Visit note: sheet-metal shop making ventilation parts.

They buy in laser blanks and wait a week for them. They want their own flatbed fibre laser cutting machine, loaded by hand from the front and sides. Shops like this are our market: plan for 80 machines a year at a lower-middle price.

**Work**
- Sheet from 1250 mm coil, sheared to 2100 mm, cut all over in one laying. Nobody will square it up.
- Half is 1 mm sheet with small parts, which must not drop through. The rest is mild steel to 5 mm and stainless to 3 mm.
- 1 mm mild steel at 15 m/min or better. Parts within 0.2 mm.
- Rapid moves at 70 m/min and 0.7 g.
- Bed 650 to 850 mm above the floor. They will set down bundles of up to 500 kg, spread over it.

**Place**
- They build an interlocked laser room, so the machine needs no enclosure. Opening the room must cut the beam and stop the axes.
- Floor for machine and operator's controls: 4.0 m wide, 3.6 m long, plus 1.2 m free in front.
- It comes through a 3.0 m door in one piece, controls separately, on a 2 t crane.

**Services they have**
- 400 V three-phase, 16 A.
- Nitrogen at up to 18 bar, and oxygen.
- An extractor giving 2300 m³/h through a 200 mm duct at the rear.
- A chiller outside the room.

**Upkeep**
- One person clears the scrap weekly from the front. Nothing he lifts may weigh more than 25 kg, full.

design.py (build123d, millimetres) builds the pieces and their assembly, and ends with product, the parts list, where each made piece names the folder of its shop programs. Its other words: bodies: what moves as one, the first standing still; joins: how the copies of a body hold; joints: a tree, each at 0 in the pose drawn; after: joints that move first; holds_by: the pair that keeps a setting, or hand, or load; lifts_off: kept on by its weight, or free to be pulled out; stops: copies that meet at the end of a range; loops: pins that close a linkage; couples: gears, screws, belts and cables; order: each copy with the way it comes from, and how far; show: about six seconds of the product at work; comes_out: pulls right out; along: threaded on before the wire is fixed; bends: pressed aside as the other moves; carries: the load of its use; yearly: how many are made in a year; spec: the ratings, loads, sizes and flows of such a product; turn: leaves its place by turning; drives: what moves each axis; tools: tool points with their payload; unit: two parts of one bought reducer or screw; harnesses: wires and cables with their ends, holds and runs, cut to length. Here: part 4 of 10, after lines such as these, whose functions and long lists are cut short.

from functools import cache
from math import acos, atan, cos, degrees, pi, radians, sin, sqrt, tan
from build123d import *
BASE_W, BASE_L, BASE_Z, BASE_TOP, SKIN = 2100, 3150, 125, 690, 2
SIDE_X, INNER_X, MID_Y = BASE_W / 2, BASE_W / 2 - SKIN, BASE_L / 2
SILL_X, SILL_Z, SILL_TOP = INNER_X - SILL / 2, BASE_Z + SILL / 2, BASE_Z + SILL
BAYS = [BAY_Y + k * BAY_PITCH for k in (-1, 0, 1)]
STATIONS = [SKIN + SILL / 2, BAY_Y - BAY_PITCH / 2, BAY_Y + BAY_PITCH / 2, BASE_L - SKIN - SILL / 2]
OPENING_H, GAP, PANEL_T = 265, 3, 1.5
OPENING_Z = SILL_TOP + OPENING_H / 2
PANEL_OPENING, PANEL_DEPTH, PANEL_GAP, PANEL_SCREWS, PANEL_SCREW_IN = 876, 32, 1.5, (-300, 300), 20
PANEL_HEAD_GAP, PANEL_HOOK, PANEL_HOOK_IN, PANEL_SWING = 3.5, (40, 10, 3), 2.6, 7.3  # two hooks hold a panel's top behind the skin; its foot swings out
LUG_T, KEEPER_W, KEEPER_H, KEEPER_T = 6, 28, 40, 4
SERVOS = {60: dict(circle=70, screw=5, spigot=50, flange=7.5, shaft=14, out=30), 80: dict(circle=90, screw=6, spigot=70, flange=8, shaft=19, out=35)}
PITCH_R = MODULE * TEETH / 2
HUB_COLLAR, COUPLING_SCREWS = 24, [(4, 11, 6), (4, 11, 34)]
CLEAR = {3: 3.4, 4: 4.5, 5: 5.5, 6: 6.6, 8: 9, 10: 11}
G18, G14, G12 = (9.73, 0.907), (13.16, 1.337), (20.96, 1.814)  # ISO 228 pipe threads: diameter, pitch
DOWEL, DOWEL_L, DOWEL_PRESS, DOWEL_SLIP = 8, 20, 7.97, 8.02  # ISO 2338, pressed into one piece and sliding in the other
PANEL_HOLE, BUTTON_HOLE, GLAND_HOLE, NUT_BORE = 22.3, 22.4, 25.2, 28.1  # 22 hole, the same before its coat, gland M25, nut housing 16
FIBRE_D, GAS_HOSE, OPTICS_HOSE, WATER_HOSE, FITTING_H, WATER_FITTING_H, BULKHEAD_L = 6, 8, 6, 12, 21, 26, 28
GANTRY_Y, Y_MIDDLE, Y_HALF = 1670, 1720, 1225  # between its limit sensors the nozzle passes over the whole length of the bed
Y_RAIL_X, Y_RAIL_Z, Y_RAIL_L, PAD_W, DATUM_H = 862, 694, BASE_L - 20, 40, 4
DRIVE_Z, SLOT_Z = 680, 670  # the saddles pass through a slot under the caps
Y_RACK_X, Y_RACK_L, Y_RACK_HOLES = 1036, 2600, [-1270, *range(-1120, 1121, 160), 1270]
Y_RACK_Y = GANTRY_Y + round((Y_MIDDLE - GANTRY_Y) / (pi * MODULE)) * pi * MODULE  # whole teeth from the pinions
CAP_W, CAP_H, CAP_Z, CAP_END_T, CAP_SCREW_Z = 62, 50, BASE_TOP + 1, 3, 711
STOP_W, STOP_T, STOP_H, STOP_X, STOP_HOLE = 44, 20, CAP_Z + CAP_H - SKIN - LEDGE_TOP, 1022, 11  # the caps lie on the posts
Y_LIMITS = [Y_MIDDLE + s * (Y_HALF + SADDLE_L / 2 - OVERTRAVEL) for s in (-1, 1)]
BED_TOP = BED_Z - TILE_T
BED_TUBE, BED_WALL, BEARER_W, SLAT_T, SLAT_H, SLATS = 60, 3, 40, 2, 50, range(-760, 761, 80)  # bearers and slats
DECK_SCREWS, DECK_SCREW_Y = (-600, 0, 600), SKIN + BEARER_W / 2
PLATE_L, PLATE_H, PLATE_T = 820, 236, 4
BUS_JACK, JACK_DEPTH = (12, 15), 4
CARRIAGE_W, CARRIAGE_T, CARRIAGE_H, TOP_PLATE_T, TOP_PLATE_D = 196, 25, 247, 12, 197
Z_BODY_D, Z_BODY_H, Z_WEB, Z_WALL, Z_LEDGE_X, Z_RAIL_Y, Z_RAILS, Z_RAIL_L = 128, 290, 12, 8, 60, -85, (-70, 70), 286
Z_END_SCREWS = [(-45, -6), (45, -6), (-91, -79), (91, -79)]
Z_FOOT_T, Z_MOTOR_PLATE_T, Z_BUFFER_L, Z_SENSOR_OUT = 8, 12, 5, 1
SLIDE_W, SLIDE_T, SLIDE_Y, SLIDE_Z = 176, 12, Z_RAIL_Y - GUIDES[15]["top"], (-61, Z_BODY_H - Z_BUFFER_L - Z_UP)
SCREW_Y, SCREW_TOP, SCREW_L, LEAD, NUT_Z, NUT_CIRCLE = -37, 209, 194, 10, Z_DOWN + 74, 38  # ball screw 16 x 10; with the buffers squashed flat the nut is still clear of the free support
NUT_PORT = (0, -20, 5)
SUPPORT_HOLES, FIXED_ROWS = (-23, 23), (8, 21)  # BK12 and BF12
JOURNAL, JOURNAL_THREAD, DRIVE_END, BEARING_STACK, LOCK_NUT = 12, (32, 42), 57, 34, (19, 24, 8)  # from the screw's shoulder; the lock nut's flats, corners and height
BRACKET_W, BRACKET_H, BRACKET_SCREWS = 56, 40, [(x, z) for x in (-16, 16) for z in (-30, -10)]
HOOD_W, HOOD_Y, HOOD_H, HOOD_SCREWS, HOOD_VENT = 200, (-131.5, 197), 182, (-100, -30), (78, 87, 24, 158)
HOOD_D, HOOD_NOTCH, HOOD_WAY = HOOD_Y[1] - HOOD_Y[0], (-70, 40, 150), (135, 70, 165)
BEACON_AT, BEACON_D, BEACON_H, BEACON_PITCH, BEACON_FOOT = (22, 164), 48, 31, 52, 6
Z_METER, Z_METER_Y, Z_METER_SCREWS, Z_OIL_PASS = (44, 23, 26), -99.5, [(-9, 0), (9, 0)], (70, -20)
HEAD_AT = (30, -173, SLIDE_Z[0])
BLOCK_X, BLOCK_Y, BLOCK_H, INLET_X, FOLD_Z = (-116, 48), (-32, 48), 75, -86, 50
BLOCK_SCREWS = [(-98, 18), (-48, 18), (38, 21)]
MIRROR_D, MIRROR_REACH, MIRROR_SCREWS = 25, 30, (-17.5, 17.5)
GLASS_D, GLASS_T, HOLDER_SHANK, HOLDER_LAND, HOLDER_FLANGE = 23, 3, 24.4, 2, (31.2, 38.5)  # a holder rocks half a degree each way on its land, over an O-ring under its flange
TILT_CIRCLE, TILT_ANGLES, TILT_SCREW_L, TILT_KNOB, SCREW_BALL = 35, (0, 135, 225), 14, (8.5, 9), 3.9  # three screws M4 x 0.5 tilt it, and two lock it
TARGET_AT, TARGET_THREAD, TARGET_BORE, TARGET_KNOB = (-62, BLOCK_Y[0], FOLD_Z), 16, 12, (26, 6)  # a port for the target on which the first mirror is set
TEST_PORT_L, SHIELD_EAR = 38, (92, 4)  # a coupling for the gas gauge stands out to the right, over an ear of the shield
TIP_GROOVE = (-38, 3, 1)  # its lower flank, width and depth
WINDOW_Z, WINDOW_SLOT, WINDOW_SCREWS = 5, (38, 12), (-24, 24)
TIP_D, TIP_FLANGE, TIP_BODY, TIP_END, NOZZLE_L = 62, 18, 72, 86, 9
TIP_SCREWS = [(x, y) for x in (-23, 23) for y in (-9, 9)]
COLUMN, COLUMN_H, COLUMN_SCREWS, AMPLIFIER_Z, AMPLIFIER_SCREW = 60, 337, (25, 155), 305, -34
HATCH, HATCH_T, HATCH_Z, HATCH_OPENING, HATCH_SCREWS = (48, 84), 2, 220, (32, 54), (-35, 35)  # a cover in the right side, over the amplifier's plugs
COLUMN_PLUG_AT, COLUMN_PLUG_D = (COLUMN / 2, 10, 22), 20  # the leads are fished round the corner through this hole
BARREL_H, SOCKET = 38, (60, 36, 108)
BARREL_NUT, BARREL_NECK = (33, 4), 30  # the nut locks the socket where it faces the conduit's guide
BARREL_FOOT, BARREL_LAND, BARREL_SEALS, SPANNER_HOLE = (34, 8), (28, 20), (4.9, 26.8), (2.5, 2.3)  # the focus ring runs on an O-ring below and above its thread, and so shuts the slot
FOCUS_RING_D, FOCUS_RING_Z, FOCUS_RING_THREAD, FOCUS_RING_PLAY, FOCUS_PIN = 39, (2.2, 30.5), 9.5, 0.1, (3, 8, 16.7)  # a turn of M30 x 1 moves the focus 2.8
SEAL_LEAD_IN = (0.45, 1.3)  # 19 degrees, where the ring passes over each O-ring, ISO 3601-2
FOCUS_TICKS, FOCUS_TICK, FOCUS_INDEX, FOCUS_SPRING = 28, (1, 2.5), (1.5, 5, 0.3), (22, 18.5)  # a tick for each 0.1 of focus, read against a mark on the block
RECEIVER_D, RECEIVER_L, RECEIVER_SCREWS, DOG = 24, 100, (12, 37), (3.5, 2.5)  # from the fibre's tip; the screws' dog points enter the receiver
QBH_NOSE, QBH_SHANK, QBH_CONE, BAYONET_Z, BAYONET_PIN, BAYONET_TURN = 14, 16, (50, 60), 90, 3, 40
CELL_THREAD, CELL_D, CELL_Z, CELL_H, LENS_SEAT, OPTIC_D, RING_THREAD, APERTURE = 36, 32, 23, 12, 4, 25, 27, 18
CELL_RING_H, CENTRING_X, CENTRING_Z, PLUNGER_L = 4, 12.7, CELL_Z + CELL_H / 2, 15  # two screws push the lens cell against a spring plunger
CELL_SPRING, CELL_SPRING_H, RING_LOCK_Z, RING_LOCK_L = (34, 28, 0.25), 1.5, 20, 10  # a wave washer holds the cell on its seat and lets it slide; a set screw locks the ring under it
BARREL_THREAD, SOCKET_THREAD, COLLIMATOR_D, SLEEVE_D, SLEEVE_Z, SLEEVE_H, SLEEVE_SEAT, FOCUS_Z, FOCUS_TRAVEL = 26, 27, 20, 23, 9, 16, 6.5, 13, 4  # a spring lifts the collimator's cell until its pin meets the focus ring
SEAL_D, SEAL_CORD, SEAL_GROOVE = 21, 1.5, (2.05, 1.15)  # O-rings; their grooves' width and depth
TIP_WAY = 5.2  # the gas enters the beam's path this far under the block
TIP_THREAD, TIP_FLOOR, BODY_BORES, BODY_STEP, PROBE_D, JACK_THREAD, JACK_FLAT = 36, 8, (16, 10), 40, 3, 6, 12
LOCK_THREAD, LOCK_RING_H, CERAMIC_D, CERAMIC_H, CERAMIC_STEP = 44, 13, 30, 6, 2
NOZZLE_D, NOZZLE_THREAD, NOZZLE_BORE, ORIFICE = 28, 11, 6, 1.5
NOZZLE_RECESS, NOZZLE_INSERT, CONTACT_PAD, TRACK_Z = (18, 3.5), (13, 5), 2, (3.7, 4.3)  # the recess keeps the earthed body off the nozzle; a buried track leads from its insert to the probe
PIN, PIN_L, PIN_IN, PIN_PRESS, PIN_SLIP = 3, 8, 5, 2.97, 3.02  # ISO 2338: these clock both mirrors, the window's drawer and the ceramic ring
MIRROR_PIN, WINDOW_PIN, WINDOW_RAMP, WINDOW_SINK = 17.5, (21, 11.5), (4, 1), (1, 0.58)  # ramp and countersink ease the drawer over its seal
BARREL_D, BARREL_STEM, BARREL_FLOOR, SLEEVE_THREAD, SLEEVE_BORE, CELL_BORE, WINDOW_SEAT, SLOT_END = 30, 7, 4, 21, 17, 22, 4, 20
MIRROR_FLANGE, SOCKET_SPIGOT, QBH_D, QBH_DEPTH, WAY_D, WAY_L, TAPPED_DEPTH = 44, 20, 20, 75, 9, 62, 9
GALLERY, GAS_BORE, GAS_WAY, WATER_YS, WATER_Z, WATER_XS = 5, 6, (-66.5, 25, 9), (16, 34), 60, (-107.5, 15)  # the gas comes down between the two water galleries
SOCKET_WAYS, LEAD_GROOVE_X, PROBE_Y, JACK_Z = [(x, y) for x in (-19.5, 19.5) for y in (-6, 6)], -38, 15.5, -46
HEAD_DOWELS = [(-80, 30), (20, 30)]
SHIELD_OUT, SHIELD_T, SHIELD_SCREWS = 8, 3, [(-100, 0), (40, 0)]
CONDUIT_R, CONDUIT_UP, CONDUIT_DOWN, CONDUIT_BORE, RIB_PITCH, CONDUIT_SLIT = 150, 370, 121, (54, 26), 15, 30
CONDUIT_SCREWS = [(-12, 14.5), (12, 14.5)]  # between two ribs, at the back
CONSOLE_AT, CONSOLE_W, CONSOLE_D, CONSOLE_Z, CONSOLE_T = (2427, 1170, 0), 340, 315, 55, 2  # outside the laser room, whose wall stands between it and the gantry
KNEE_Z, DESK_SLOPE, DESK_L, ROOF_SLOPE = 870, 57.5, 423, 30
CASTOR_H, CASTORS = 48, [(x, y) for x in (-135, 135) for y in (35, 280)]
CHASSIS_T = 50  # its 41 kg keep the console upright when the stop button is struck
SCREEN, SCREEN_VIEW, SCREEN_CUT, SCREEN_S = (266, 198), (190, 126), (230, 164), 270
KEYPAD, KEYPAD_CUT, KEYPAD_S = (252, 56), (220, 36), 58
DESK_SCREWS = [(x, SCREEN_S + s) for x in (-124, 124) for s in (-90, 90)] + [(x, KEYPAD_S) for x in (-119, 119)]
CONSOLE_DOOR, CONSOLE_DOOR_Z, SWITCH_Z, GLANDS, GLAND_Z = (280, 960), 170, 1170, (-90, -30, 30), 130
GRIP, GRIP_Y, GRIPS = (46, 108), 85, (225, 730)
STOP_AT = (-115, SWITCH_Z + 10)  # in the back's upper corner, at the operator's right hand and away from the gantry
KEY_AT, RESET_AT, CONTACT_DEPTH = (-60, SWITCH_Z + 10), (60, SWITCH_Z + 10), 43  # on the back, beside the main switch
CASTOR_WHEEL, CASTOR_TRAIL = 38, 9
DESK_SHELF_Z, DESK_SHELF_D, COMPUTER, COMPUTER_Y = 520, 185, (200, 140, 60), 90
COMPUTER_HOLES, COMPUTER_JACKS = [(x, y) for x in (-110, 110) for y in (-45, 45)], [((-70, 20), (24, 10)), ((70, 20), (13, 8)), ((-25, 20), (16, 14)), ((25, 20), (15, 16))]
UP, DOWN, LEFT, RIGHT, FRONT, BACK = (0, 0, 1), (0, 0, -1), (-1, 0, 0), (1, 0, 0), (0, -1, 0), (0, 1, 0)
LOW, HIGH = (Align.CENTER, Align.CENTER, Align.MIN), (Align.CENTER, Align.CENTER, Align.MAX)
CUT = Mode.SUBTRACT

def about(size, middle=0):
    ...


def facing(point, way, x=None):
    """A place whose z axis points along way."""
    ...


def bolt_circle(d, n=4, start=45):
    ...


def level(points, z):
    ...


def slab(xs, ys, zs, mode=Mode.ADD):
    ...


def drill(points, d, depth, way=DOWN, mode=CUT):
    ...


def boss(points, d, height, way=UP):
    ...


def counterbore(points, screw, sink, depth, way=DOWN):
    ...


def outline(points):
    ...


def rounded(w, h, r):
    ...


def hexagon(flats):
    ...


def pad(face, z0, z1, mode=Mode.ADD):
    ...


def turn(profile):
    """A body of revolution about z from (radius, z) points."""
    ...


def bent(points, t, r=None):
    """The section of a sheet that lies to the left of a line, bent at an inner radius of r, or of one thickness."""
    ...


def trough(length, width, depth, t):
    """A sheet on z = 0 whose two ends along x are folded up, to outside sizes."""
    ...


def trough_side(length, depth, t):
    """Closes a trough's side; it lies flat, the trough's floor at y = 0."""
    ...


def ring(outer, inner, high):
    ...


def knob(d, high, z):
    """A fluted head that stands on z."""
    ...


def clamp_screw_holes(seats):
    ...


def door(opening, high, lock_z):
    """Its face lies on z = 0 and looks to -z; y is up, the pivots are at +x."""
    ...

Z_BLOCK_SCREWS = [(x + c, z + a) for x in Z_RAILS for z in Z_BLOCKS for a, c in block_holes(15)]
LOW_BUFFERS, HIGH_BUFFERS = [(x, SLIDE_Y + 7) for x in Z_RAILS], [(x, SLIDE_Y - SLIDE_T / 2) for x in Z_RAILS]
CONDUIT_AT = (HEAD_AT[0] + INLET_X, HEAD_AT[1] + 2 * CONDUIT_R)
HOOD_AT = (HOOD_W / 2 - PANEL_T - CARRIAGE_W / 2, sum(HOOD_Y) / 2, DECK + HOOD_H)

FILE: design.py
def make_z_foot_plate():
    with BuildPart() as part:
        slab(about(CARRIAGE_W), (SLIDE_Y + 1, 0), (-Z_FOOT_T, 0))
        drill(level(Z_END_SCREWS, 0), CLEAR[5], Z_FOOT_T)
        drill(level(LOW_BUFFERS, 0), 4, Z_FOOT_T)
    return part.part


def make_z_motor_plate():
    t = Z_MOTOR_PLATE_T
    with BuildPart() as part:
        slab(about(CARRIAGE_W), (-Z_BODY_D, 0), (0, t))
        drill(level(Z_END_SCREWS, t), CLEAR[5], t)
        drill(level(HIGH_BUFFERS, t), 4, t)
        drill([(0, SLIDE_Y - SLIDE_T / 2, t)], 12, t)  # home sensor
        drill([(*Z_OIL_PASS, t)], CLEAR[6], t)
        drill([(0, SCREW_Y, t)], SERVOS[60]["spigot"] + 0.04, t)  # servo 60 input
        drill([(x, SCREW_Y + y, t) for x, y in bolt_circle(SERVOS[60]["circle"])], 5, t)
        drill([(-CARRIAGE_W / 2, y, t / 2) for y in HOOD_SCREWS], 4, 10, RIGHT)
    return part.part


def make_ball_screw():
    """Its shoulder lies on z = 0, the drive end above it."""
    with BuildPart() as part:
        turn([(0, -SCREW_L - 11), (5, -SCREW_L - 11), (5, -SCREW_L), (8, -SCREW_L), (8, 0), (JOURNAL / 2, 0), (JOURNAL / 2, JOURNAL_THREAD[1]), (5, JOURNAL_THREAD[1]), (5, DRIVE_END), (0, DRIVE_END)])
    return part.part


def make_ball_nut():
    with BuildPart() as part:
        turn([(8.05, -47), (14, -47), (14, 0), (24, 0), (24, 10), (8.05, 10)])
        Box(48, 40, 100, mode=Mode.INTERSECT)
        drill(level(bolt_circle(NUT_CIRCLE) + bolt_circle(NUT_CIRCLE, 2, 0), 10), CLEAR[5], 10)
        drill([NUT_PORT], 6, 6, BACK)
    return part.part


def support(length, rows, bore):
    """A screw support block; its foot looks to -y."""
    slab(about(60), (-25, 10), length)
    slab(about(35), (-25, 18), length)
    drill([(x, -25, -z) for x in SUPPORT_HOLES for z in rows], CLEAR[6], 35, BACK)
    drill([(0, 0, -50)], bore, 100, UP)


def make_fixed_support():
    with BuildPart() as part:
        slab(about(33), about(33), (-32, -27))
        support((-27, -2), FIXED_ROWS, 19.9)
    return part.part


def make_free_support():
    with BuildPart() as part:
        support(about(20), (0,), 26.06)
    return part.part


def make_fixed_bearing():
    with BuildPart() as part:
        turn([(JOURNAL / 2, 0), (9.9, 0), (9.9, -BEARING_STACK), (JOURNAL / 2, -BEARING_STACK)])  # collars and inner rings of the angular contact pair
    return part.part


def make_bearing_nut():
    """Preloads the angular contact pair and carries the head's weight."""
    flats, corners, high = LOCK_NUT
    with BuildPart() as part:
        add(ring(corners, JOURNAL, high))
        Box(flats, flats, high, align=LOW, mode=Mode.INTERSECT)
    return part.part


def make_free_bearing():
    with BuildPart() as part:
        Cylinder(13, 8)
        chamfer(part.edges().filter_by(GeomType.CIRCLE), 0.4)
        with Locations((0, 0, 4), (0, 0, -4)):  # shields
            Torus(9, 1.28, mode=CUT)
        Hole(5)
    return part.part


def make_coupling():
    waves = [(r, 13 + 2 * k + dz) for k in range(7) for r in [(12, 15)[k % 2]] for dz in (0, 2)]
    with BuildPart() as part:
        turn([(5, 0), (16, 0), (16, 13), *waves, (16, 27), (16, 40), (7, 40), (7, 27), (10, 27), (10, 13), (5, 13)])
        for hub in ((0, 13), (27, 40)):
            slab(about(1), (0, 16), hub, CUT)
        clamp_screw_holes(COUPLING_SCREWS)
    return part.part


def make_nut_bracket():
    reach = SLIDE_Y - SCREW_Y
    with BuildPart() as part:
        slab(about(BRACKET_W), (reach, 21), (-BRACKET_H, 0))
        drill([(0, 0, 0)], NUT_BORE, BRACKET_H)  # nut housing 16
        drill(level(bolt_circle(NUT_CIRCLE) + bolt_circle(NUT_CIRCLE, 2, 0), 0), 5, 13)
        drill([(x, reach, z) for x, z in BRACKET_SCREWS], 6, 18, BACK)
        drill([(x, Z_METER_Y - SCREW_Y + y, 0) for x, y in Z_METER_SCREWS], 4, 12)
    return part.part


def make_z_slide():
    with BuildPart() as part:
        slab(about(SLIDE_W), (-SLIDE_T, 0), SLIDE_Z)
        counterbore([(x, -SLIDE_T, z) for x, z in Z_BLOCK_SCREWS], 4, 4.4, SLIDE_T, BACK)  # square block 15
        counterbore([(x, -SLIDE_T, NUT_Z + z) for x, z in BRACKET_SCREWS], 6, 6.4, SLIDE_T, BACK)
        drill([(HEAD_AT[0] + x, 0, HEAD_AT[2] + z) for x, z in BLOCK_SCREWS], 6, SLIDE_T, FRONT)
        drill([(HEAD_AT[0] + x, 0, HEAD_AT[2] + z) for x, z in HEAD_DOWELS], DOWEL_PRESS, SLIDE_T, FRONT)
        drill([(HEAD_AT[0], 0, HEAD_AT[2] + BLOCK_H + z) for z in COLUMN_SCREWS], 6, SLIDE_T, FRONT)
    return part.part


def make_hood():
    """Lies on its roof; its x runs to the rear, its y to the right."""
    roof = lambda x, y: (y - HOOD_AT[1], x - HOOD_AT[0])
    with BuildPart() as part:
        trough(HOOD_D, HOOD_W - 2 * PANEL_T, HOOD_H, PANEL_T)
        pad(Pos(roof(*CONDUIT_AT)) * rounded(CONDUIT_BORE[1] + 16, CONDUIT_BORE[0] + 18, 18), 0, PANEL_T, CUT)
        drill([(*roof(*BEACON_AT), 0)], PANEL_HOLE, PANEL_T, UP)  # 22 hole
        slab(about(10, HOOD_D / 2), HOOD_NOTCH[:2], (HOOD_H - HOOD_NOTCH[2], HOOD_H), CUT)  # for the cables
        x, z, wide, high = HOOD_VENT
        slab(about(10, -HOOD_D / 2), about(wide - 4, x - HOOD_AT[0]), about(high - 4, HOOD_H - z), CUT)
    return part.part


def make_hood_right():
    with BuildPart() as part:
        trough_side(HOOD_D, HOOD_H, PANEL_T)
    return part.part


def make_hood_left():
    with BuildPart() as part:
        add(make_hood_right())
        pad(Pos(HOOD_WAY[0] - HOOD_AT[1], HOOD_H) * rounded(HOOD_WAY[1], 2 * HOOD_WAY[2], 20), -PANEL_T, PANEL_T, CUT)  # the head's lines swing in this
        drill([(y - HOOD_AT[1], HOOD_AT[2] - Z_BODY_H - Z_MOTOR_PLATE_T / 2, PANEL_T / 2) for y in HOOD_SCREWS], CLEAR[4], PANEL_T)
    return part.part


def make_hood_vent():
    wide, high = HOOD_VENT[2:]
    with BuildPart() as part:
        pad(rounded(wide + 4, high + 4, 2), 0, 3)
        slab(about(wide - 4.6), about(high - 4.6), (-3, 0))
        with GridLocations(1, 8, 1, 18):
            Box(wide - 10, 2.5, 6, mode=CUT)
    return part.part


def make_beacon():
    with BuildPart() as part:
        pad(rounded(2 * BEACON_PITCH, BEACON_PITCH, BEACON_PITCH), 0, BEACON_FOOT)
        boss([(x, 0, 0) for x in about(BEACON_PITCH)], BEACON_D, BEACON_H)
        fillet(part.edges().group_by(Axis.Z)[-1], 7)
        boss([(0, 0, 0)], 22, 6.5, DOWN)  # 22 device
    return part.part


def make_conduit_guide():
    wide, deep = CONDUIT_BORE
    with BuildPart() as part:
        pad(rounded(wide + 24, deep + 22, 21), 0, 3)
        pad(rounded(wide + 17.5, deep + 15.5, 18), -12, 0)
        for s in (1, -1):  # two barbed tabs spring out under the hood's roof
            edge = s * (deep / 2 + 8)
            slab(about(14), about(6, edge), (-10, -0.5), CUT)
            extrude(Plane.YZ * outline([(edge - 2 * s, -11), (edge - 0.25 * s, -11), (edge - 0.25 * s, -6), (edge + 0.6 * s, -PANEL_T - 0.3), (edge - 2 * s, -PANEL_T - 0.3)]), 6, both=True)
        pad(rounded(wide + 14, deep + 12, 16), -12, 3, CUT)
        pad(rounded(wide + 15, deep + 13.5, 16.5), 0.5, 3, CUT)  # the mouth clears the arch with the head right down
    return part.part


def make_conduit():
    """Rises from the fibre socket, arches to the rear and dips into the hood."""
    wide, deep = CONDUIT_BORE
    crown, arc = Axis((0, CONDUIT_R, CONDUIT_UP), LEFT), pi * CONDUIT_R

    def station(s):
        turned = min(max(s - CONDUIT_UP, 0), arc)
        return Pos(crown.position) * Rot(-degrees(turned / CONDUIT_R), 0, 0) * Pos(0, -CONDUIT_R, s - CONDUIT_UP - turned)

    wall = rounded(wide + 3, deep + 3, 11.5) - rounded(wide, deep, 10)
    rib = (rounded(wide + 12, deep + 9, 15) - rounded(wide + 1.5, deep + 1.5, 10.75)).face()
    with BuildPart() as part:
        pad(wall, 0, CONDUIT_UP)
        revolve(Pos(0, 0, CONDUIT_UP) * wall, crown, 180)
        pad(Pos(0, 2 * CONDUIT_R) * wall, CONDUIT_UP - CONDUIT_DOWN, CONDUIT_UP)
        extrude([station(s) * rib for s in range(3, int(CONDUIT_UP + arc + CONDUIT_DOWN) - 9, RIB_PITCH)], 8, clean=False)
        drill([(x, deep / 2, z) for x, z in CONDUIT_SCREWS], CLEAR[3], 1.5, BACK)
        slab((-wide, 10 - wide / 2), about(deep + 12, 2 * CONDUIT_R), (0, CONDUIT_UP - CONDUIT_DOWN + CONDUIT_SLIT), CUT)  # slit open, where the lines loop out under the hood
    return part.part


# Cutting head: the beam comes down the barrel, crosses the block between two mirrors and goes down through lens, window and nozzle

def seal_groove(z, way):
    """The corners of an O-ring's groove in a face at z, from the outside in."""
    wide, deep = SEAL_GROOVE
    return [(SEAL_D / 2 + wide, z), (SEAL_D / 2 + wide, z + way * deep), (SEAL_D / 2, z + way * deep), (SEAL_D / 2, z)]


def male_thread(d, tip, shoulder):
    """The corners of a fine thread, from its chamfer to its relief."""
    r, s = d / 2, 1 if shoulder > tip else -1
    return [(r - 0.7, tip), (r, tip + 0.7 * s), (r, shoulder - 2 * s), (r - 0.7, shoulder - 2 * s), (r - 0.7, shoulder)]


WATER_INLETS, GAS_INLET = [(WATER_XS[0], y, BLOCK_H) for y in WATER_YS], (*GAS_WAY[:2], BLOCK_H)
GALLERIES, CROSS_GALLERY = [(BLOCK_X[0], y, WATER_Z) for y in WATER_YS] + [(BLOCK_X[0], *GAS_WAY[1:])], (WATER_XS[1], BLOCK_Y[1], WATER_Z)
BLOCK_PINS = [((BLOCK_X[0], 0, FOLD_Z - MIRROR_PIN), RIGHT), ((MIRROR_REACH, 0, FOLD_Z + MIRROR_PIN), LEFT), ((WINDOW_PIN[0], BLOCK_Y[0], WINDOW_Z + WINDOW_PIN[1]), BACK)]
FIBRE_TIP_Z, PLUG_WATER = SOCKET[2] + SOCKET_SPIGOT - QBH_DEPTH, [((*SOCKET_WAYS[0], 152), UP), ((*SOCKET_WAYS[0], 108), DOWN)]
TEST_PORT = (BLOCK_X[1], *GAS_WAY[1:])
INDEX_AT = (INLET_X, -(FOCUS_RING_D + FOCUS_INDEX[1]) / 2)


def make_mirror_block():
    with BuildPart() as part:
        slab(BLOCK_X, BLOCK_Y, (0, BLOCK_H))
        chamfer(part.edges().filter_by(Axis.Z).group_by(Axis.Y)[0], 3)
        pad(Pos(LEAD_GROOVE_X, BLOCK_Y[1]) * Face.make_rect(8, 12), 0, BLOCK_H, CUT)  # for the sensor's lead
        drill([(BLOCK_X[0], 0, FOLD_Z)], MIRROR_D, MIRROR_REACH - BLOCK_X[0], RIGHT)  # one bore seats both mirrors in line
        drill([(MIRROR_REACH, 0, FOLD_Z)], MIRROR_FLANGE + 1, BLOCK_X[1], RIGHT)
        drill([(MIRROR_REACH, y, FOLD_Z) for y in MIRROR_SCREWS], 3, TAPPED_DEPTH, LEFT)
        drill([(BLOCK_X[0], y, FOLD_Z) for y in MIRROR_SCREWS], 3, TAPPED_DEPTH, RIGHT)
        drill([TARGET_AT], TARGET_THREAD, TAPPED_DEPTH + 2, BACK)
        drill([TARGET_AT], TARGET_BORE, -BLOCK_Y[0], BACK)
        drill([(INLET_X, 0, BLOCK_H)], BARREL_THREAD, TAPPED_DEPTH)
        drill([(INLET_X, 0, BLOCK_H)], APERTURE, BLOCK_H - FOLD_Z)
        pad(Pos(INDEX_AT) * rounded(*FOCUS_INDEX[:2], 1), BLOCK_H - FOCUS_INDEX[2], BLOCK_H, CUT)
        drill([(0, 0, 0)], CELL_THREAD, CELL_Z + 3, UP)
        drill([(0, 0, 0)], CELL_THREAD - 1.5, CELL_Z + CELL_H, UP)
        drill([(0, 0, 0)], APERTURE, FOLD_Z, UP)
        extrude(Plane.XZ.offset(-SLOT_END) * Pos(0, WINDOW_Z + WINDOW_SLOT[1] / 2) * rounded(*WINDOW_SLOT, 6), SLOT_END - BLOCK_Y[0], mode=CUT)
        drill([(x, BLOCK_Y[0], WINDOW_Z + WINDOW_SLOT[1] / 2) for x in WINDOW_SCREWS], 3, 10, BACK)
        drill(level(TIP_SCREWS, 0), 4, 10, UP)
        drill(level(SHIELD_SCREWS, 0), 3, 8, UP)
        counterbore([(x, BLOCK_Y[0], z) for x, z in BLOCK_SCREWS], 6, 5, BLOCK_Y[1] - BLOCK_Y[0], BACK)
        drill([(x, BLOCK_Y[1], z) for x, z in HEAD_DOWELS], DOWEL_SLIP, 12, FRONT)
        for d, depth in ((CLEAR[4], 10), (4, 26)):
            drill([(x, BLOCK_Y[0], CENTRING_Z) for x in about(2 * CENTRING_X)], d, depth, BACK)
        for d, depth in ((CLEAR[6], 15), (6, 32)):
            drill([(0, BLOCK_Y[1], CENTRING_Z)], d, depth, FRONT)
        for d, depth in ((CLEAR[4], 15), (4, 32)):
            drill([(0, BLOCK_Y[1], RING_LOCK_Z)], d, depth, FRONT)
        for at, way in BLOCK_PINS:
            drill([at], PIN_PRESS, PIN_IN, way)
        # Water goes along the back of both mirrors and returns; gas goes to the tip flange
        drill(GALLERIES[:2], GALLERY, WATER_XS[1] + 4 - BLOCK_X[0], RIGHT)
        drill(GALLERIES[2:], GALLERY, BLOCK_X[1] - BLOCK_X[0], RIGHT)
        drill([TEST_PORT], G18[0], 9, LEFT)
        drill(GALLERIES, 6, 10, RIGHT)
        drill([CROSS_GALLERY], GALLERY - 0.5, BLOCK_Y[1] - WATER_YS[0], FRONT)
        drill([CROSS_GALLERY], 6, 10, FRONT)
        drill(WATER_INLETS, GALLERY - 0.5, BLOCK_H - WATER_Z)
        drill(WATER_INLETS, 6, 8)
        drill([GAS_INLET], GAS_BORE, BLOCK_H - GAS_WAY[2] + 3)
        drill([GAS_INLET], G18[0], 9)
        drill([(0, GAS_WAY[1], 0)], GALLERY - 0.5, GAS_WAY[2], UP)
    return part.part


def make_spatter_shield():
    with BuildPart() as part:
        slab((BLOCK_X[0] - SHIELD_OUT, BLOCK_X[1] + SHIELD_OUT), [y - SHIELD_OUT for y in BLOCK_Y], (-SHIELD_T, 0))
        slab((0, SHIELD_EAR[0]), (SHIELD_EAR[1], BLOCK_Y[1] - SHIELD_OUT), (-SHIELD_T, 0))
        fillet(part.edges().filter_by(Axis.Z), 4)
        drill([(0, 0, 0)], TIP_D + 1, SHIELD_T)
        drill(level(SHIELD_SCREWS, 0), CLEAR[3], SHIELD_T)
    return part.part


GLASS_FACE, TILT_SCREWS = Plane((0, 0, 0), z_dir=(-1, 0, 1)), [at for angle in TILT_ANGLES for at in bolt_circle(TILT_CIRCLE, 1, angle)]


def make_mirror_holder():
    """The mirror is bonded to its sloping end; the flange is at +z."""
    shank, land, step, (under, top) = HOLDER_SHANK / 2, MIRROR_D / 2 - 0.03, MIRROR_REACH - HOLDER_LAND, HOLDER_FLANGE
    with BuildPart() as part:
        turn([(0, -7), (shank, -7), (shank, step), (land, step + 0.5), (land, under), (MIRROR_FLANGE / 2, under), (MIRROR_FLANGE / 2, top), (0, top)])
        split(bisect_by=GLASS_FACE.offset(GLASS_T))
        drill([(0, y, top) for y in MIRROR_SCREWS], CLEAR[3], top - under)
        drill(level(TILT_SCREWS, top), 4, top - under)
        drill([(-MIRROR_PIN, 0, top)], PIN + 0.1, top - under)
    return part.part


def make_mirror():
    """Its coated face slopes at 45 degrees through the origin."""
    with BuildPart() as part:
        Cylinder(GLASS_D / 2, 2 * GLASS_D)
        split(bisect_by=GLASS_FACE)
        split(bisect_by=GLASS_FACE.offset(GLASS_T), keep=Keep.BOTTOM)
    return part.part


def make_barrel():
    (foot, foot_top), (land, thread_top), (wide, deep), top = BARREL_FOOT, BARREL_LAND, SEAL_GROOVE, BARREL_H + BARREL_STEM
    groove = lambda d, z: [(d / 2, z), (d / 2 - deep, z), (d / 2 - deep, z + wide), (d / 2, z + wide)]
    with BuildPart() as part:
        turn([(APERTURE / 2, -BARREL_STEM), *male_thread(BARREL_THREAD, -BARREL_STEM, 0), (foot / 2, 0), *groove(foot, BARREL_SEALS[0]), (foot / 2, foot_top),
              *male_thread(BARREL_D, thread_top, foot_top)[:0:-1], (land / 2, thread_top), *groove(land, BARREL_SEALS[1]), (land / 2, BARREL_NECK),
              *male_thread(SOCKET_THREAD, top, BARREL_NECK)[::-1], (SLEEVE_D / 2, top), (SLEEVE_D / 2, BARREL_FLOOR), (APERTURE / 2, BARREL_FLOOR)])
        extrude(Plane.XZ * Pos(0, FOCUS_Z) * rounded(CLEAR[3], CLEAR[3] + FOCUS_TRAVEL, 3), -BARREL_D, mode=CUT)
        drill([(0, foot / 2, SPANNER_HOLE[1])], SPANNER_HOLE[0], 3, FRONT)  # for a pin spanner
    return part.part


def make_focus_adjuster():
    """The focus ring: its shoulder bears on the cell's pin."""
    (low, high), shoulder, r = FOCUS_RING_Z, FOCUS_Z + FOCUS_PIN[0] / 2, FOCUS_RING_D / 2
    foot, land = [(d + FOCUS_RING_PLAY) / 2 for d, _ in (BARREL_FOOT, BARREL_LAND)]
    (wider, long), step = SEAL_LEAD_IN, shoulder + FOCUS_RING_THREAD
    with BuildPart() as part:
        turn([(foot + wider, low), (r, low), (r, high), (land, high), (land, step + long), (land + wider, step), (BARREL_D / 2, step), (BARREL_D / 2, shoulder), (foot, shoulder), (foot, low + long)])
        drill(level(bolt_circle(FOCUS_RING_D, FOCUS_TICKS, 180 / FOCUS_TICKS), low), *FOCUS_TICK, UP)
    return part.part


def make_barrel_nut():
    with BuildPart() as part:
        add(ring(BARREL_NUT[0], SOCKET_THREAD, BARREL_NUT[1]))
        with PolarLocations(BARREL_NUT[0] / 2, 4):  # for a hook spanner
            Box(2.4, 4, BARREL_NUT[1], align=LOW, mode=CUT)
    return part.part


def make_collimator_cell():
    outer, seat, inner = SLEEVE_D / 2 - 0.02, COLLIMATOR_D / 2 + 0.05, SLEEVE_THREAD / 2
    with BuildPart() as part:
        turn([(SLEEVE_BORE / 2, 0), (outer, 0), (outer, SLEEVE_H), (inner, SLEEVE_H), (inner, SLEEVE_SEAT + 2), (seat, SLEEVE_SEAT + 2), (seat, SLEEVE_SEAT), (SLEEVE_BORE / 2, SLEEVE_SEAT)])
        drill([(0, 0, FOCUS_Z - SLEEVE_Z)], 3, SLEEVE_D, BACK)
    return part.part


def make_collimator_ring():
    return ring(SLEEVE_THREAD, APERTURE, 4)


def make_lens_cell():
    outer, seat, inner = CELL_D / 2, OPTIC_D / 2 + 0.05, RING_THREAD / 2
    with BuildPart() as part:
        turn([(CELL_BORE / 2, 0), (outer, 0), (outer, CELL_H), (inner, CELL_H), (inner, LENS_SEAT + 2), (seat, LENS_SEAT + 2), (seat, LENS_SEAT), (CELL_BORE / 2, LENS_SEAT)])
    return part.part


def make_focus_ring():
    return ring(RING_THREAD, OPTIC_D - 3, 3)


@cache
def lens(d, edge, crown):
    with BuildPart() as part:
        with BuildSketch(Plane.XZ):
            with BuildLine():
                Polyline((0, edge + crown), (0, 0), (d / 2, 0), (d / 2, edge), (d / 2 - 1.5, edge))
                TangentArc((0, edge + crown), (d / 2 - 1.5, edge), tangent=(1, 0))
            make_face()
        revolve(axis=Axis.Z)
    return part.part


def make_window():
    with BuildPart() as part:
        Cylinder(OPTIC_D / 2, 4, align=LOW)
    return part.part


def make_window_drawer():
    wide, high = WINDOW_SLOT
    with BuildPart() as part:
        extrude(Plane.XZ.offset(1 - SLOT_END) * Pos(0, high / 2) * rounded(wide - 0.1, high - 0.1, 6), SLOT_END - 1 - BLOCK_Y[0])
        extrude(Plane.YZ * outline([(SLOT_END - 1 - WINDOW_RAMP[0], 0), (SLOT_END - 1, 0), (SLOT_END - 1, WINDOW_RAMP[1])]), wide / 2, both=True, mode=CUT)
        slab(about(wide + 20), (BLOCK_Y[0] - 4, BLOCK_Y[0]), (-3, high + 3))
        revolve(Plane.XZ * outline([(0, 0), (APERTURE / 2 + WINDOW_SINK[0], 0), (APERTURE / 2, WINDOW_SINK[1]), (APERTURE / 2, WINDOW_SEAT), *seal_groove(WINDOW_SEAT, -1)[:0:-1],
                                    (OPTIC_D / 2 + 0.05, WINDOW_SEAT + 2), (RING_THREAD / 2, WINDOW_SEAT + 2), (RING_THREAD / 2, high), (0, high)]), Axis.Z, mode=CUT)
        drill([(x, BLOCK_Y[0], high / 2) for x in WINDOW_SCREWS] + [(WINDOW_PIN[0], BLOCK_Y[0], WINDOW_PIN[1])], CLEAR[3], 4, FRONT)
    return part.part


def make_tip_flange():
    spigot = CELL_THREAD / 2 - 0.8
    with BuildPart() as part:
        turn([(APERTURE / 2, -TIP_FLOOR), (TIP_THREAD / 2, -TIP_FLOOR), (TIP_THREAD / 2, -TIP_FLANGE), (TIP_D / 2, -TIP_FLANGE), (TIP_D / 2, 0), (spigot, 0), (spigot, WINDOW_Z), *seal_groove(WINDOW_Z, -1), (APERTURE / 2, WINDOW_Z)])
        counterbore(level(TIP_SCREWS, -TIP_FLANGE), 4, 6, TIP_FLANGE, UP)
        drill([(0, GAS_WAY[1], 0)], GALLERY + 2 * SEAL_CORD + 0.2, SEAL_GROOVE[1])
        drill([(0, GAS_WAY[1], 0)], GALLERY - 0.5, TIP_WAY)
        drill([(0, TIP_D / 2, -TIP_WAY)], 3, TIP_D / 2, FRONT)
        drill([(0, TIP_D / 2, -TIP_WAY)], 5, 7, FRONT)
    return part.part


def make_sensor_body():
    r, end, (wide, narrow) = TIP_D / 2, CERAMIC_H - TIP_END, [d / 2 for d in BODY_BORES]
    waist, band, deep = TIP_GROOVE
    with BuildPart() as part:
        turn([(wide, -TIP_FLOOR), (wide, -BODY_STEP), (narrow, -BODY_STEP), (narrow, end), *seal_groove(end, 1)[::-1], *male_thread(LOCK_THREAD, end, -TIP_BODY), (r, -TIP_BODY),
              (r, waist), (r - deep, waist), (r - deep, waist + band), (r, waist + band),
              (r, -TIP_FLANGE - 3.2), (r - 3, -TIP_FLANGE - 0.2), *male_thread(TIP_THREAD, -TIP_FLOOR - 2, -TIP_FLANGE - 0.2)[::-1], (TIP_THREAD / 2 - 0.7, -TIP_FLOOR), *seal_groove(-TIP_FLOOR, -1)])
        drill([(0, 0, end)], *NOZZLE_RECESS, UP)
        drill([(0, PROBE_Y, end)], PROBE_D, JACK_Z - end, UP)
        drill([(0, -PROBE_Y, end)], PIN_PRESS, PIN_IN, UP)
        for d, depth in ((JACK_FLAT, 1), (JACK_THREAD, TAPPED_DEPTH), (JACK_THREAD - 1.8, r - PROBE_Y + 2)):
            drill([(0, r, JACK_Z)], d, depth, FRONT)
    return part.part


def make_contact_probe():
    tip = NOZZLE_INSERT[1] - CERAMIC_H
    with BuildPart() as part:
        turn([(0, tip), (0.5, tip), (0.5, 0.2), (1.55, 0.2), (1.55, JACK_Z + TIP_END - 8), (0, JACK_Z + TIP_END - 8)])
    return part.part


def make_sensor_jack():
    reach = TIP_D / 2 - PROBE_Y
    with BuildPart() as part:
        turn([(0, -reach), (2, -reach), (2, -5), (JACK_THREAD / 2, -5), (JACK_THREAD / 2, 0), (3.17, 0), (3.17, 8), (0, 8)])  # SMA
        pad(hexagon(8), 0, 2)
    return part.part


def make_ceramic_insert():
    with BuildPart() as part:
        boss([(0, 0, 0)], *NOZZLE_INSERT)
        slab(about(CONTACT_PAD - 0.5), (0, PROBE_Y), TRACK_Z)
        boss([(0, PROBE_Y, TRACK_Z[0])], CONTACT_PAD, NOZZLE_INSERT[1] - TRACK_Z[0])
        drill([(0, 0, 0)], NOZZLE_THREAD, CERAMIC_H, UP)
    return part.part


def make_ceramic_ring():
    r, bore = CERAMIC_D / 2, NOZZLE_INSERT[0] / 2
    with BuildPart() as part:
        turn([(bore, 0), (r, 0), (r, CERAMIC_STEP), (r + 3, CERAMIC_STEP), (r + 3, CERAMIC_H), (bore, CERAMIC_H)])
        add(make_ceramic_insert(), mode=CUT)
        drill([(0, PROBE_Y, NOZZLE_INSERT[1])], CONTACT_PAD, CERAMIC_H, UP)
        pad(Pos(0, -PROBE_Y - PIN) * rounded(PIN + 0.1, 3 * PIN + 0.2, PIN), CERAMIC_STEP, CERAMIC_H, CUT)  # notch for the pin
    return part.part


def make_lock_ring():
    lip, inner, r = CERAMIC_D / 2 + 0.05, LOCK_THREAD / 2, TIP_D / 2
    with BuildPart() as part:
        turn([(lip, 0), (r - 2, 0), (r, 2), (r, LOCK_RING_H), (inner, LOCK_RING_H), (inner, CERAMIC_STEP + 3), (inner + 0.25, CERAMIC_STEP + 3), (inner + 0.25, CERAMIC_STEP), (lip, CERAMIC_STEP)])
    return part.part


def make_nozzle():
    with BuildPart() as part:
        turn([(ORIFICE / 2, -NOZZLE_L), (2, -NOZZLE_L), (NOZZLE_D / 2, -3), (NOZZLE_D / 2, 0), *male_thread(NOZZLE_THREAD, CERAMIC_H, 0)[::-1],  # M11 x 1
              (NOZZLE_BORE / 2, CERAMIC_H), (NOZZLE_BORE / 2, 3.35 - NOZZLE_L), (ORIFICE / 2, 2 - NOZZLE_L)])
    return part.part


def make_fibre_socket():
    wide, deep, high = SOCKET
    with BuildPart() as part:
        pad(rounded(wide, deep, 3), 0, high)
        pad(rounded(CONDUIT_BORE[0] - 0.1, CONDUIT_BORE[1] - 0.1, 10), high, high + SOCKET_SPIGOT)
        drill([(x, CONDUIT_BORE[1] / 2, high + z) for x, z in CONDUIT_SCREWS], 3, 7, FRONT)
        drill([(0, 0, 0)], SOCKET_THREAD, TAPPED_DEPTH, UP)
        drill([(0, 0, 0)], 16, high, UP)
        drill([(0, 0, high + SOCKET_SPIGOT)], QBH_D, QBH_DEPTH)  # takes the QBH receiver's pilot
        drill([(0, deep / 2, FIBRE_TIP_Z + z) for z in RECEIVER_SCREWS], 5, deep / 2, FRONT)
        drill(level(SOCKET_WAYS, high + SOCKET_SPIGOT), WAY_D, WAY_L)  # water, gas and the sensor's lead come down these and leave at the back
        for x, y in SOCKET_WAYS[::2]:
            extrude(Plane.XZ.offset(5 - y) * Pos(x, 0) * rounded(WAY_D + 0.5, 2 * QBH_DEPTH, 5), -deep, mode=CUT)
    return part.part

def make_fibre_receiver():
    """The plug seats on its cone, where two contacts close the source's fibre interlock."""
    nose, shank, pilot, r, slot = QBH_NOSE / 2 + 0.02, QBH_SHANK / 2 + 0.02, QBH_D / 2 - 0.01, RECEIVER_D / 2, BAYONET_PIN + 0.1
    with BuildPart() as part:
        turn([(nose, 0), (pilot - 1, 0), (pilot, 1), (pilot, QBH_DEPTH), (r, QBH_DEPTH), (r, RECEIVER_L), (shank + 1, RECEIVER_L), (shank, RECEIVER_L - 2), (shank, QBH_CONE[1]), (nose, QBH_CONE[0])])
        drill([(0, QBH_D / 2, z) for z in RECEIVER_SCREWS], DOG[0] + 0.1, 2, FRONT)
        for side in (0, 180):
            for start, sweep, top in ((-12, BAYONET_TURN, BAYONET_Z + slot / 2), (BAYONET_TURN - 12, 24, RECEIVER_L)):
                revolve(Rot(0, 0, side + start) * (Plane.XZ * outline([(nose, BAYONET_Z - slot / 2), (r + 1, BAYONET_Z - slot / 2), (r + 1, top), (nose, top)])), Axis.Z, sweep, mode=CUT)
    return part.part


def make_fibre_plug():
    nose, shank, r = QBH_NOSE / 2, QBH_SHANK / 2, QBH_D / 2
    with BuildPart() as part:
        turn([(0, 0), (nose, 0), (nose, QBH_CONE[0]), (shank, QBH_CONE[1]), (shank, RECEIVER_L + 2), (r, RECEIVER_L + 2), (r, 150), (5, 190), (0, 190)])
        boss([(0.5 - RECEIVER_D / 2, 0, BAYONET_Z)], BAYONET_PIN, RECEIVER_D - 1, RIGHT)
        for (x, y, z), way in PLUG_WATER:  # push-in elbows to its water jacket
            boss([(0, 0, z - 12 * way[2])], 7, Vector(x, y).length, (x, y, 0))
            boss([(x, y, z)], 9, 17, -Vector(way))
            drill([(x, y, z)], 0.62 * OPTICS_HOSE, 12, -Vector(way))
    return part.part


def make_column():
    with BuildPart() as part:
        pad(rounded(COLUMN, COLUMN, 4) - rounded(COLUMN - 6, COLUMN - 6, 1), 0, COLUMN_H)
        drill([(0, -COLUMN / 2, z) for z in COLUMN_SCREWS], CLEAR[6], COLUMN, BACK)
        drill([(0, -COLUMN / 2, AMPLIFIER_Z)], PANEL_HOLE, 3, BACK)
        drill([(0, -COLUMN / 2, AMPLIFIER_Z + AMPLIFIER_SCREW)], CLEAR[3], 3, BACK)
        extrude(Plane.YZ.offset(COLUMN / 2) * Pos(0, HATCH_Z) * rounded(*HATCH_OPENING, 6), -3, mode=CUT)
        drill([(COLUMN / 2, 0, HATCH_Z + z) for z in HATCH_SCREWS], 3, 3, LEFT)
        drill([COLUMN_PLUG_AT], COLUMN_PLUG_D, 3, LEFT)
        extrude(Plane.YZ.offset(-COLUMN / 2) * rounded(44, 60, 6), 3, mode=CUT)  # for the amplifier's leads
    return part.part


def make_column_cover():
    with BuildPart() as part:
        pad(rounded(*HATCH, 3), 0, HATCH_T)
        drill([(0, y, HATCH_T) for y in HATCH_SCREWS], CLEAR[3], HATCH_T)
    return part.part


def make_column_grommet():
    r = COLUMN_PLUG_D / 2
    with BuildPart() as part:
        turn([(0, 3), (r - 2, 0), (r - 2, -5), (r, -5), (r + 1, -3), (r, -3), (r, 0), (r + 3, 0), (r + 2, 3), (r - 4, 5), (0, 5)])
    return part.part


def make_target_plug():
    with BuildPart() as part:
        boss([(0, 0, 0)], TARGET_THREAD, 8, DOWN)
        knob(*TARGET_KNOB, 0)
    return part.part


def make_test_coupling():
    with BuildPart() as part:
        boss([(0, 0, 0)], G18[0], 7, DOWN)  # G1/8 male
        pad(hexagon(14), 0, 7)
        boss([(0, 0, 0)], 12, TEST_PORT_L / 2)
        knob(16, TEST_PORT_L / 2, TEST_PORT_L / 2)
    return part.part


def make_column_spacer():
    with BuildPart() as part:
        slab(about(50), (COLUMN / 2, BLOCK_Y[1]), (COLUMN_SCREWS[0] - 15, COLUMN_SCREWS[1] + 15))
        drill([(0, 0, z) for z in COLUMN_SCREWS], CLEAR[6], COLUMN, BACK)
    return part.part


def make_column_cap():
    with BuildPart() as part:
        pad(rounded(COLUMN, COLUMN, 4), 0, 5)
        pad(rounded(COLUMN - 7, COLUMN - 7, 2), -12, 0)
        for z in (-4, -7, -10):  # gripping ribs
            pad(rounded(COLUMN - 5.8, COLUMN - 5.8, 2), z, z + 1)
        pad(rounded(COLUMN - 10, COLUMN - 10, 1), -12, 0, CUT)
    return part.part


def make_height_amplifier():
    with BuildPart() as part:
        slab(about(40), (-70, 16), (-28, 0))
        boss([(0, 0, 0)], 22, 16)
        drill([(0, 0, 16)], 14, 10)
        drill([(0, AMPLIFIER_SCREW, 0)], 3, 11)
    return part.part


# Console

CREASE = (DESK_L * cos(radians(DESK_SLOPE)), KNEE_Z + DESK_L * sin(radians(DESK_SLOPE)))
CONSOLE_TOP = CREASE[1] + (CONSOLE_D - CREASE[0]) * tan(radians(ROOF_SLOPE))
CONSOLE_LINE = [(CONSOLE_D, CONSOLE_TOP), CREASE, (0, KNEE_Z), (0, CONSOLE_Z)]
CONSOLE_IN = CONSOLE_W - 2 * CONSOLE_T
DESK = Pos(0, 0, KNEE_Z) * Rot(DESK_SLOPE, 0, 0)


def make_console_shell():
    with BuildPart() as part:
        extrude(Plane.YZ * bent(CONSOLE_LINE, CONSOLE_T), CONSOLE_IN / 2, both=True)
        with BuildSketch(Plane(DESK)):
            for s, cut in ((SCREEN_S, SCREEN_CUT), (KEYPAD_S, KEYPAD_CUT)):
                with Locations((0, s)):
                    Rectangle(*cut)
            with Locations(*DESK_SCREWS):
                Circle(CLEAR[4] / 2)
        extrude(amount=-CONSOLE_T, mode=CUT)
    return part.part


def console_side():
    with BuildPart() as part:
        with BuildSketch() as face:
            Polygon(*CONSOLE_LINE, (CONSOLE_D, CONSOLE_Z), align=None)
            fillet([face.vertices().sort_by_distance((*p, 0))[0] for p in CONSOLE_LINE[1:3]], 2 * CONSOLE_T)
        extrude(amount=CONSOLE_T)
    return part.part


def make_console_right():
    with BuildPart() as part:
        add(console_side())
        for z in GRIPS:
            slab(about(GRIP[0] - 8, GRIP_Y), about(GRIP[1] - 8, z), (0, CONSOLE_T), CUT)
    return part.part


def make_console_left():
    return console_side()


def make_console_back():
    with BuildPart() as part:
        slab(about(CONSOLE_IN), (CONSOLE_Z, CONSOLE_TOP - 3.5), (0, CONSOLE_T))
        slab(about(CONSOLE_DOOR[0]), (CONSOLE_DOOR_Z, CONSOLE_DOOR_Z + CONSOLE_DOOR[1]), (0, CONSOLE_T), CUT)
        drill(level([(0, SWITCH_Z), STOP_AT, KEY_AT, RESET_AT], CONSOLE_T), BUTTON_HOLE, CONSOLE_T)  # 22 hole
        drill([(x, GLAND_Z, CONSOLE_T) for x in GLANDS], GLAND_HOLE, CONSOLE_T)
    return part.part


def make_console_chassis():
    with BuildPart() as part:
        slab(about(CONSOLE_IN), (CONSOLE_T, CONSOLE_D - CONSOLE_T), (0, CHASSIS_T))
        drill(level(CASTORS, 0), 10, 20, UP)
    return part.part


def make_console_door():
    return door(*CONSOLE_DOOR, 0)


def make_console_keeper():
    with BuildPart() as part:
        slab((0, (CONSOLE_IN - CONSOLE_DOOR[0]) / 2 + 20), about(KEEPER_T), about(KEEPER_H))
    return part.part


def make_console_shelf():
    with BuildPart() as part:
        slab(about(CONSOLE_IN), (CONSOLE_T - COMPUTER_Y, DESK_SHELF_D - COMPUTER_Y), (-PLATE_T, 0))
        drill(level(COMPUTER_HOLES, 0), 4, PLATE_T)
    return part.part


def make_computer():
    wide, deep, high = COMPUTER
    with BuildPart() as part:
        Box(wide + 40, deep - 20, 2, align=LOW)
        Box(wide, deep, high, align=LOW)
        with Locations((0, 0, high)):
            with GridLocations(10, 1, 19, 1):
                Box(7, deep, 16, align=HIGH, mode=CUT)  # cooling fins
        for (x, z), (w, h) in COMPUTER_JACKS:  # supply and bus, screen, network, USB
            slab(about(w, x), (deep / 2 - JACK_DEPTH, deep / 2), about(h, z), CUT)
        drill(level(COMPUTER_HOLES, 2), CLEAR[4], 2)
    return part.part


def make_grip():
    wide, high = GRIP
    with BuildPart() as part:
        pad(rounded(wide, high, 3), 0, 2)
        slab(about(wide - 8.2), about(high - 8.2), (-20, 0))
        slab(about(wide - 7), about(30), (-CONSOLE_T - 2, -CONSOLE_T - 0.05))  # barbs
        pad(rounded(wide - 13, high - 13, 4), -18, 2, CUT)
    return part.part


def make_castor_fork():
    with BuildPart() as part:
        boss([(0, 0, 0)], 10, 12)
        boss([(0, 0, 0)], 36, 7, DOWN)
        for y in (-13, 11):
            extrude(Plane.XZ.offset(-y) * outline([(-12, -7), (2, -34), (16, -34), (12, -7)]), 2, dir=BACK)
        slab((0, 33), about(18), (-7, -5))  # brake pedal
        boss([(CASTOR_TRAIL, -13, CASTOR_WHEEL / 2 - CASTOR_H)], 6, 26, BACK)
    return part.part


def make_castor_wheel():
    with BuildPart() as part:
        Cylinder(CASTOR_WHEEL / 2, 21.6)
        fillet(part.edges().filter_by(GeomType.CIRCLE), 4)
        Hole(3.05)
    return part.part


def make_screen_case():
    with BuildPart() as part:
        pad(rounded(*SCREEN, 3), 0, 6)
        Box(SCREEN_CUT[0] - 2, SCREEN_CUT[1] - 2, 50, align=HIGH)
        slab(about(SCREEN_VIEW[0] + 2.4), about(SCREEN_VIEW[1] + 2.4, 7), (4, 6), CUT)
        drill([(x, s - SCREEN_S, 0) for x, s in DESK_SCREWS[:4]], 4, 5, UP)
    return part.part


def make_screen_glass():
    with BuildPart() as part:
        slab(about(SCREEN_VIEW[0]), about(SCREEN_VIEW[1], 7), (4, 5.5))
    return part.part


def make_keypad():
    with BuildPart() as part:
        pad(rounded(*KEYPAD, 3), 0, 5.5)
        Box(KEYPAD_CUT[0] - 2, KEYPAD_CUT[1] - 2, 14, align=HIGH)
        with Locations((0, 0, 5.5)):
            with GridLocations(34, 1, 7, 1):
                with GridLocations(15, 16, 2, 3):
                    Box(13, 14, 1.5, align=LOW)
        drill([(x, 0, 0) for x, _ in DESK_SCREWS[4:]], 4, 4.6, UP)
    return part.part


def make_stop_body():
    with BuildPart() as part:
        turn([(0, -14), (11, -14), (11, 0), (30, 0), (30, 1), (15, 1), (15, 11), (7.05, 11), (7.05, -3), (0, -3)])
        slab(about(15), about(15), (-CONTACT_DEPTH, -14))  # contact block
    return part.part


def make_stop_head():
    with BuildPart() as part:
        turn([(0, 2), (7, 2), (7, 20), (20, 20), (20, 32), (14, 38), (0, 39)])
    return part.part


@cache
def button_body():
    with BuildPart() as part:
        turn([(0, -14), (11, -14), (11, 0), (14.5, 0), (14.5, 8), (13, 10), (8.05, 10), (8.05, -3), (0, -3)])
        slab(about(15), about(15), (-CONTACT_DEPTH, -14))  # contact block
    return part.part


def make_key():
    with BuildPart() as part:
        turn([(0, -2.9), (8, -2.9), (8, 11), (0, 11)])
        slab(about(2), about(8), (11, 16))
        extrude(Plane.YZ * Pos(0, 25) * rounded(22, 20, 6), 1, both=True)
    return part.part


def make_reset_cap():
    with BuildPart() as part:
        turn([(0, 1), (8, 1), (8, 10), (7, 11), (0, 11)])
    return part.part


def make_switch_body():
    with BuildPart() as part:
        pad(rounded(64, 64, 5), 0, 6)
        boss([(0, 0, 0)], 22, 14, DOWN)
        drill([(0, 0, 6)], 10.1, 16)
    return part.part


def make_switch_block():
    with BuildPart() as part:
        slab(about(58), about(58), (-60, -CONSOLE_T))
        drill([(0, 0, 0)], 22, 16)
    return part.part


def make_switch_knob():
    with BuildPart() as part:
        turn([(0, -9), (5, -9), (5, 6.1), (19, 6.1), (19, 14), (0, 14)])
        pad(rounded(12, 44, 4), 14, 32)
    return part.part


# Where the pieces stand

def upright(point, way):
    """A place whose z axis points along way, with y up."""
    return facing(point, way, Vector(UP).cross(Vector(way)))


def both_sides(places, y=MID_Y):
    """The places on the right, then the same turned half round the machine's middle at y."""
    return [*places, *[Pos(0, y) * Rot(0, 0, 180) * Pos(0, -y) * p for p in places]]


def abreast(places):
    """The places on the right, then from the rear those that face them on the left."""
    return [*places, *[both_sides([p], p.position.Y)[1] for p in places[::-1]]]


def pattern(frames, points, way=UP):
    return [f * facing(p, way) for f in frames for p in points]


def shifted(frames, *shift):
    return [f * Pos(*shift) for f in frames]


HOME, ALONG_Y, HALF_TURN = Pos(), Rot(0, 0, 90), Rot(0, 0, 180)
FEET = abreast([Pos(SILL_X, y) for y in STATIONS]) + both_sides([Pos(0, STATIONS[0])])
SQUARE_FEET = FEET[7:9]  # front left and front middle
Y_RAILS = [Pos(x, MID_Y, Y_RAIL_Z) * ALONG_Y for x in (Y_RAIL_X, -Y_RAIL_X)]
Y_RACKS = [Pos(x, Y_RACK_Y, DRIVE_Z - PITCH_R) * ALONG_Y for x in (Y_RACK_X, -Y_RACK_X)]
STOP_FACE = BASE_L - CAP_END_T - STOP_T - Y_MIDDLE
Y_SENSORS = both_sides([Pos(STOP_X, y) for y in Y_LIMITS], Y_MIDDLE)
PANELS = abreast([upright((SIDE_X, y, OPENING_Z - PANEL_HEAD_GAP / 2), LEFT) for y in BAYS])
PANEL_FIXINGS = abreast([Pos(SIDE_X - PANEL_SCREW_IN, y + s) for y in BAYS for s in PANEL_SCREWS])
BED_FRAME_Z = BED_TOP - BED_TUBE / 2
DECK_FIXINGS = [Pos(x, BASE_L - DECK_SCREW_Y, BED_TOP) for x in DECK_SCREWS]
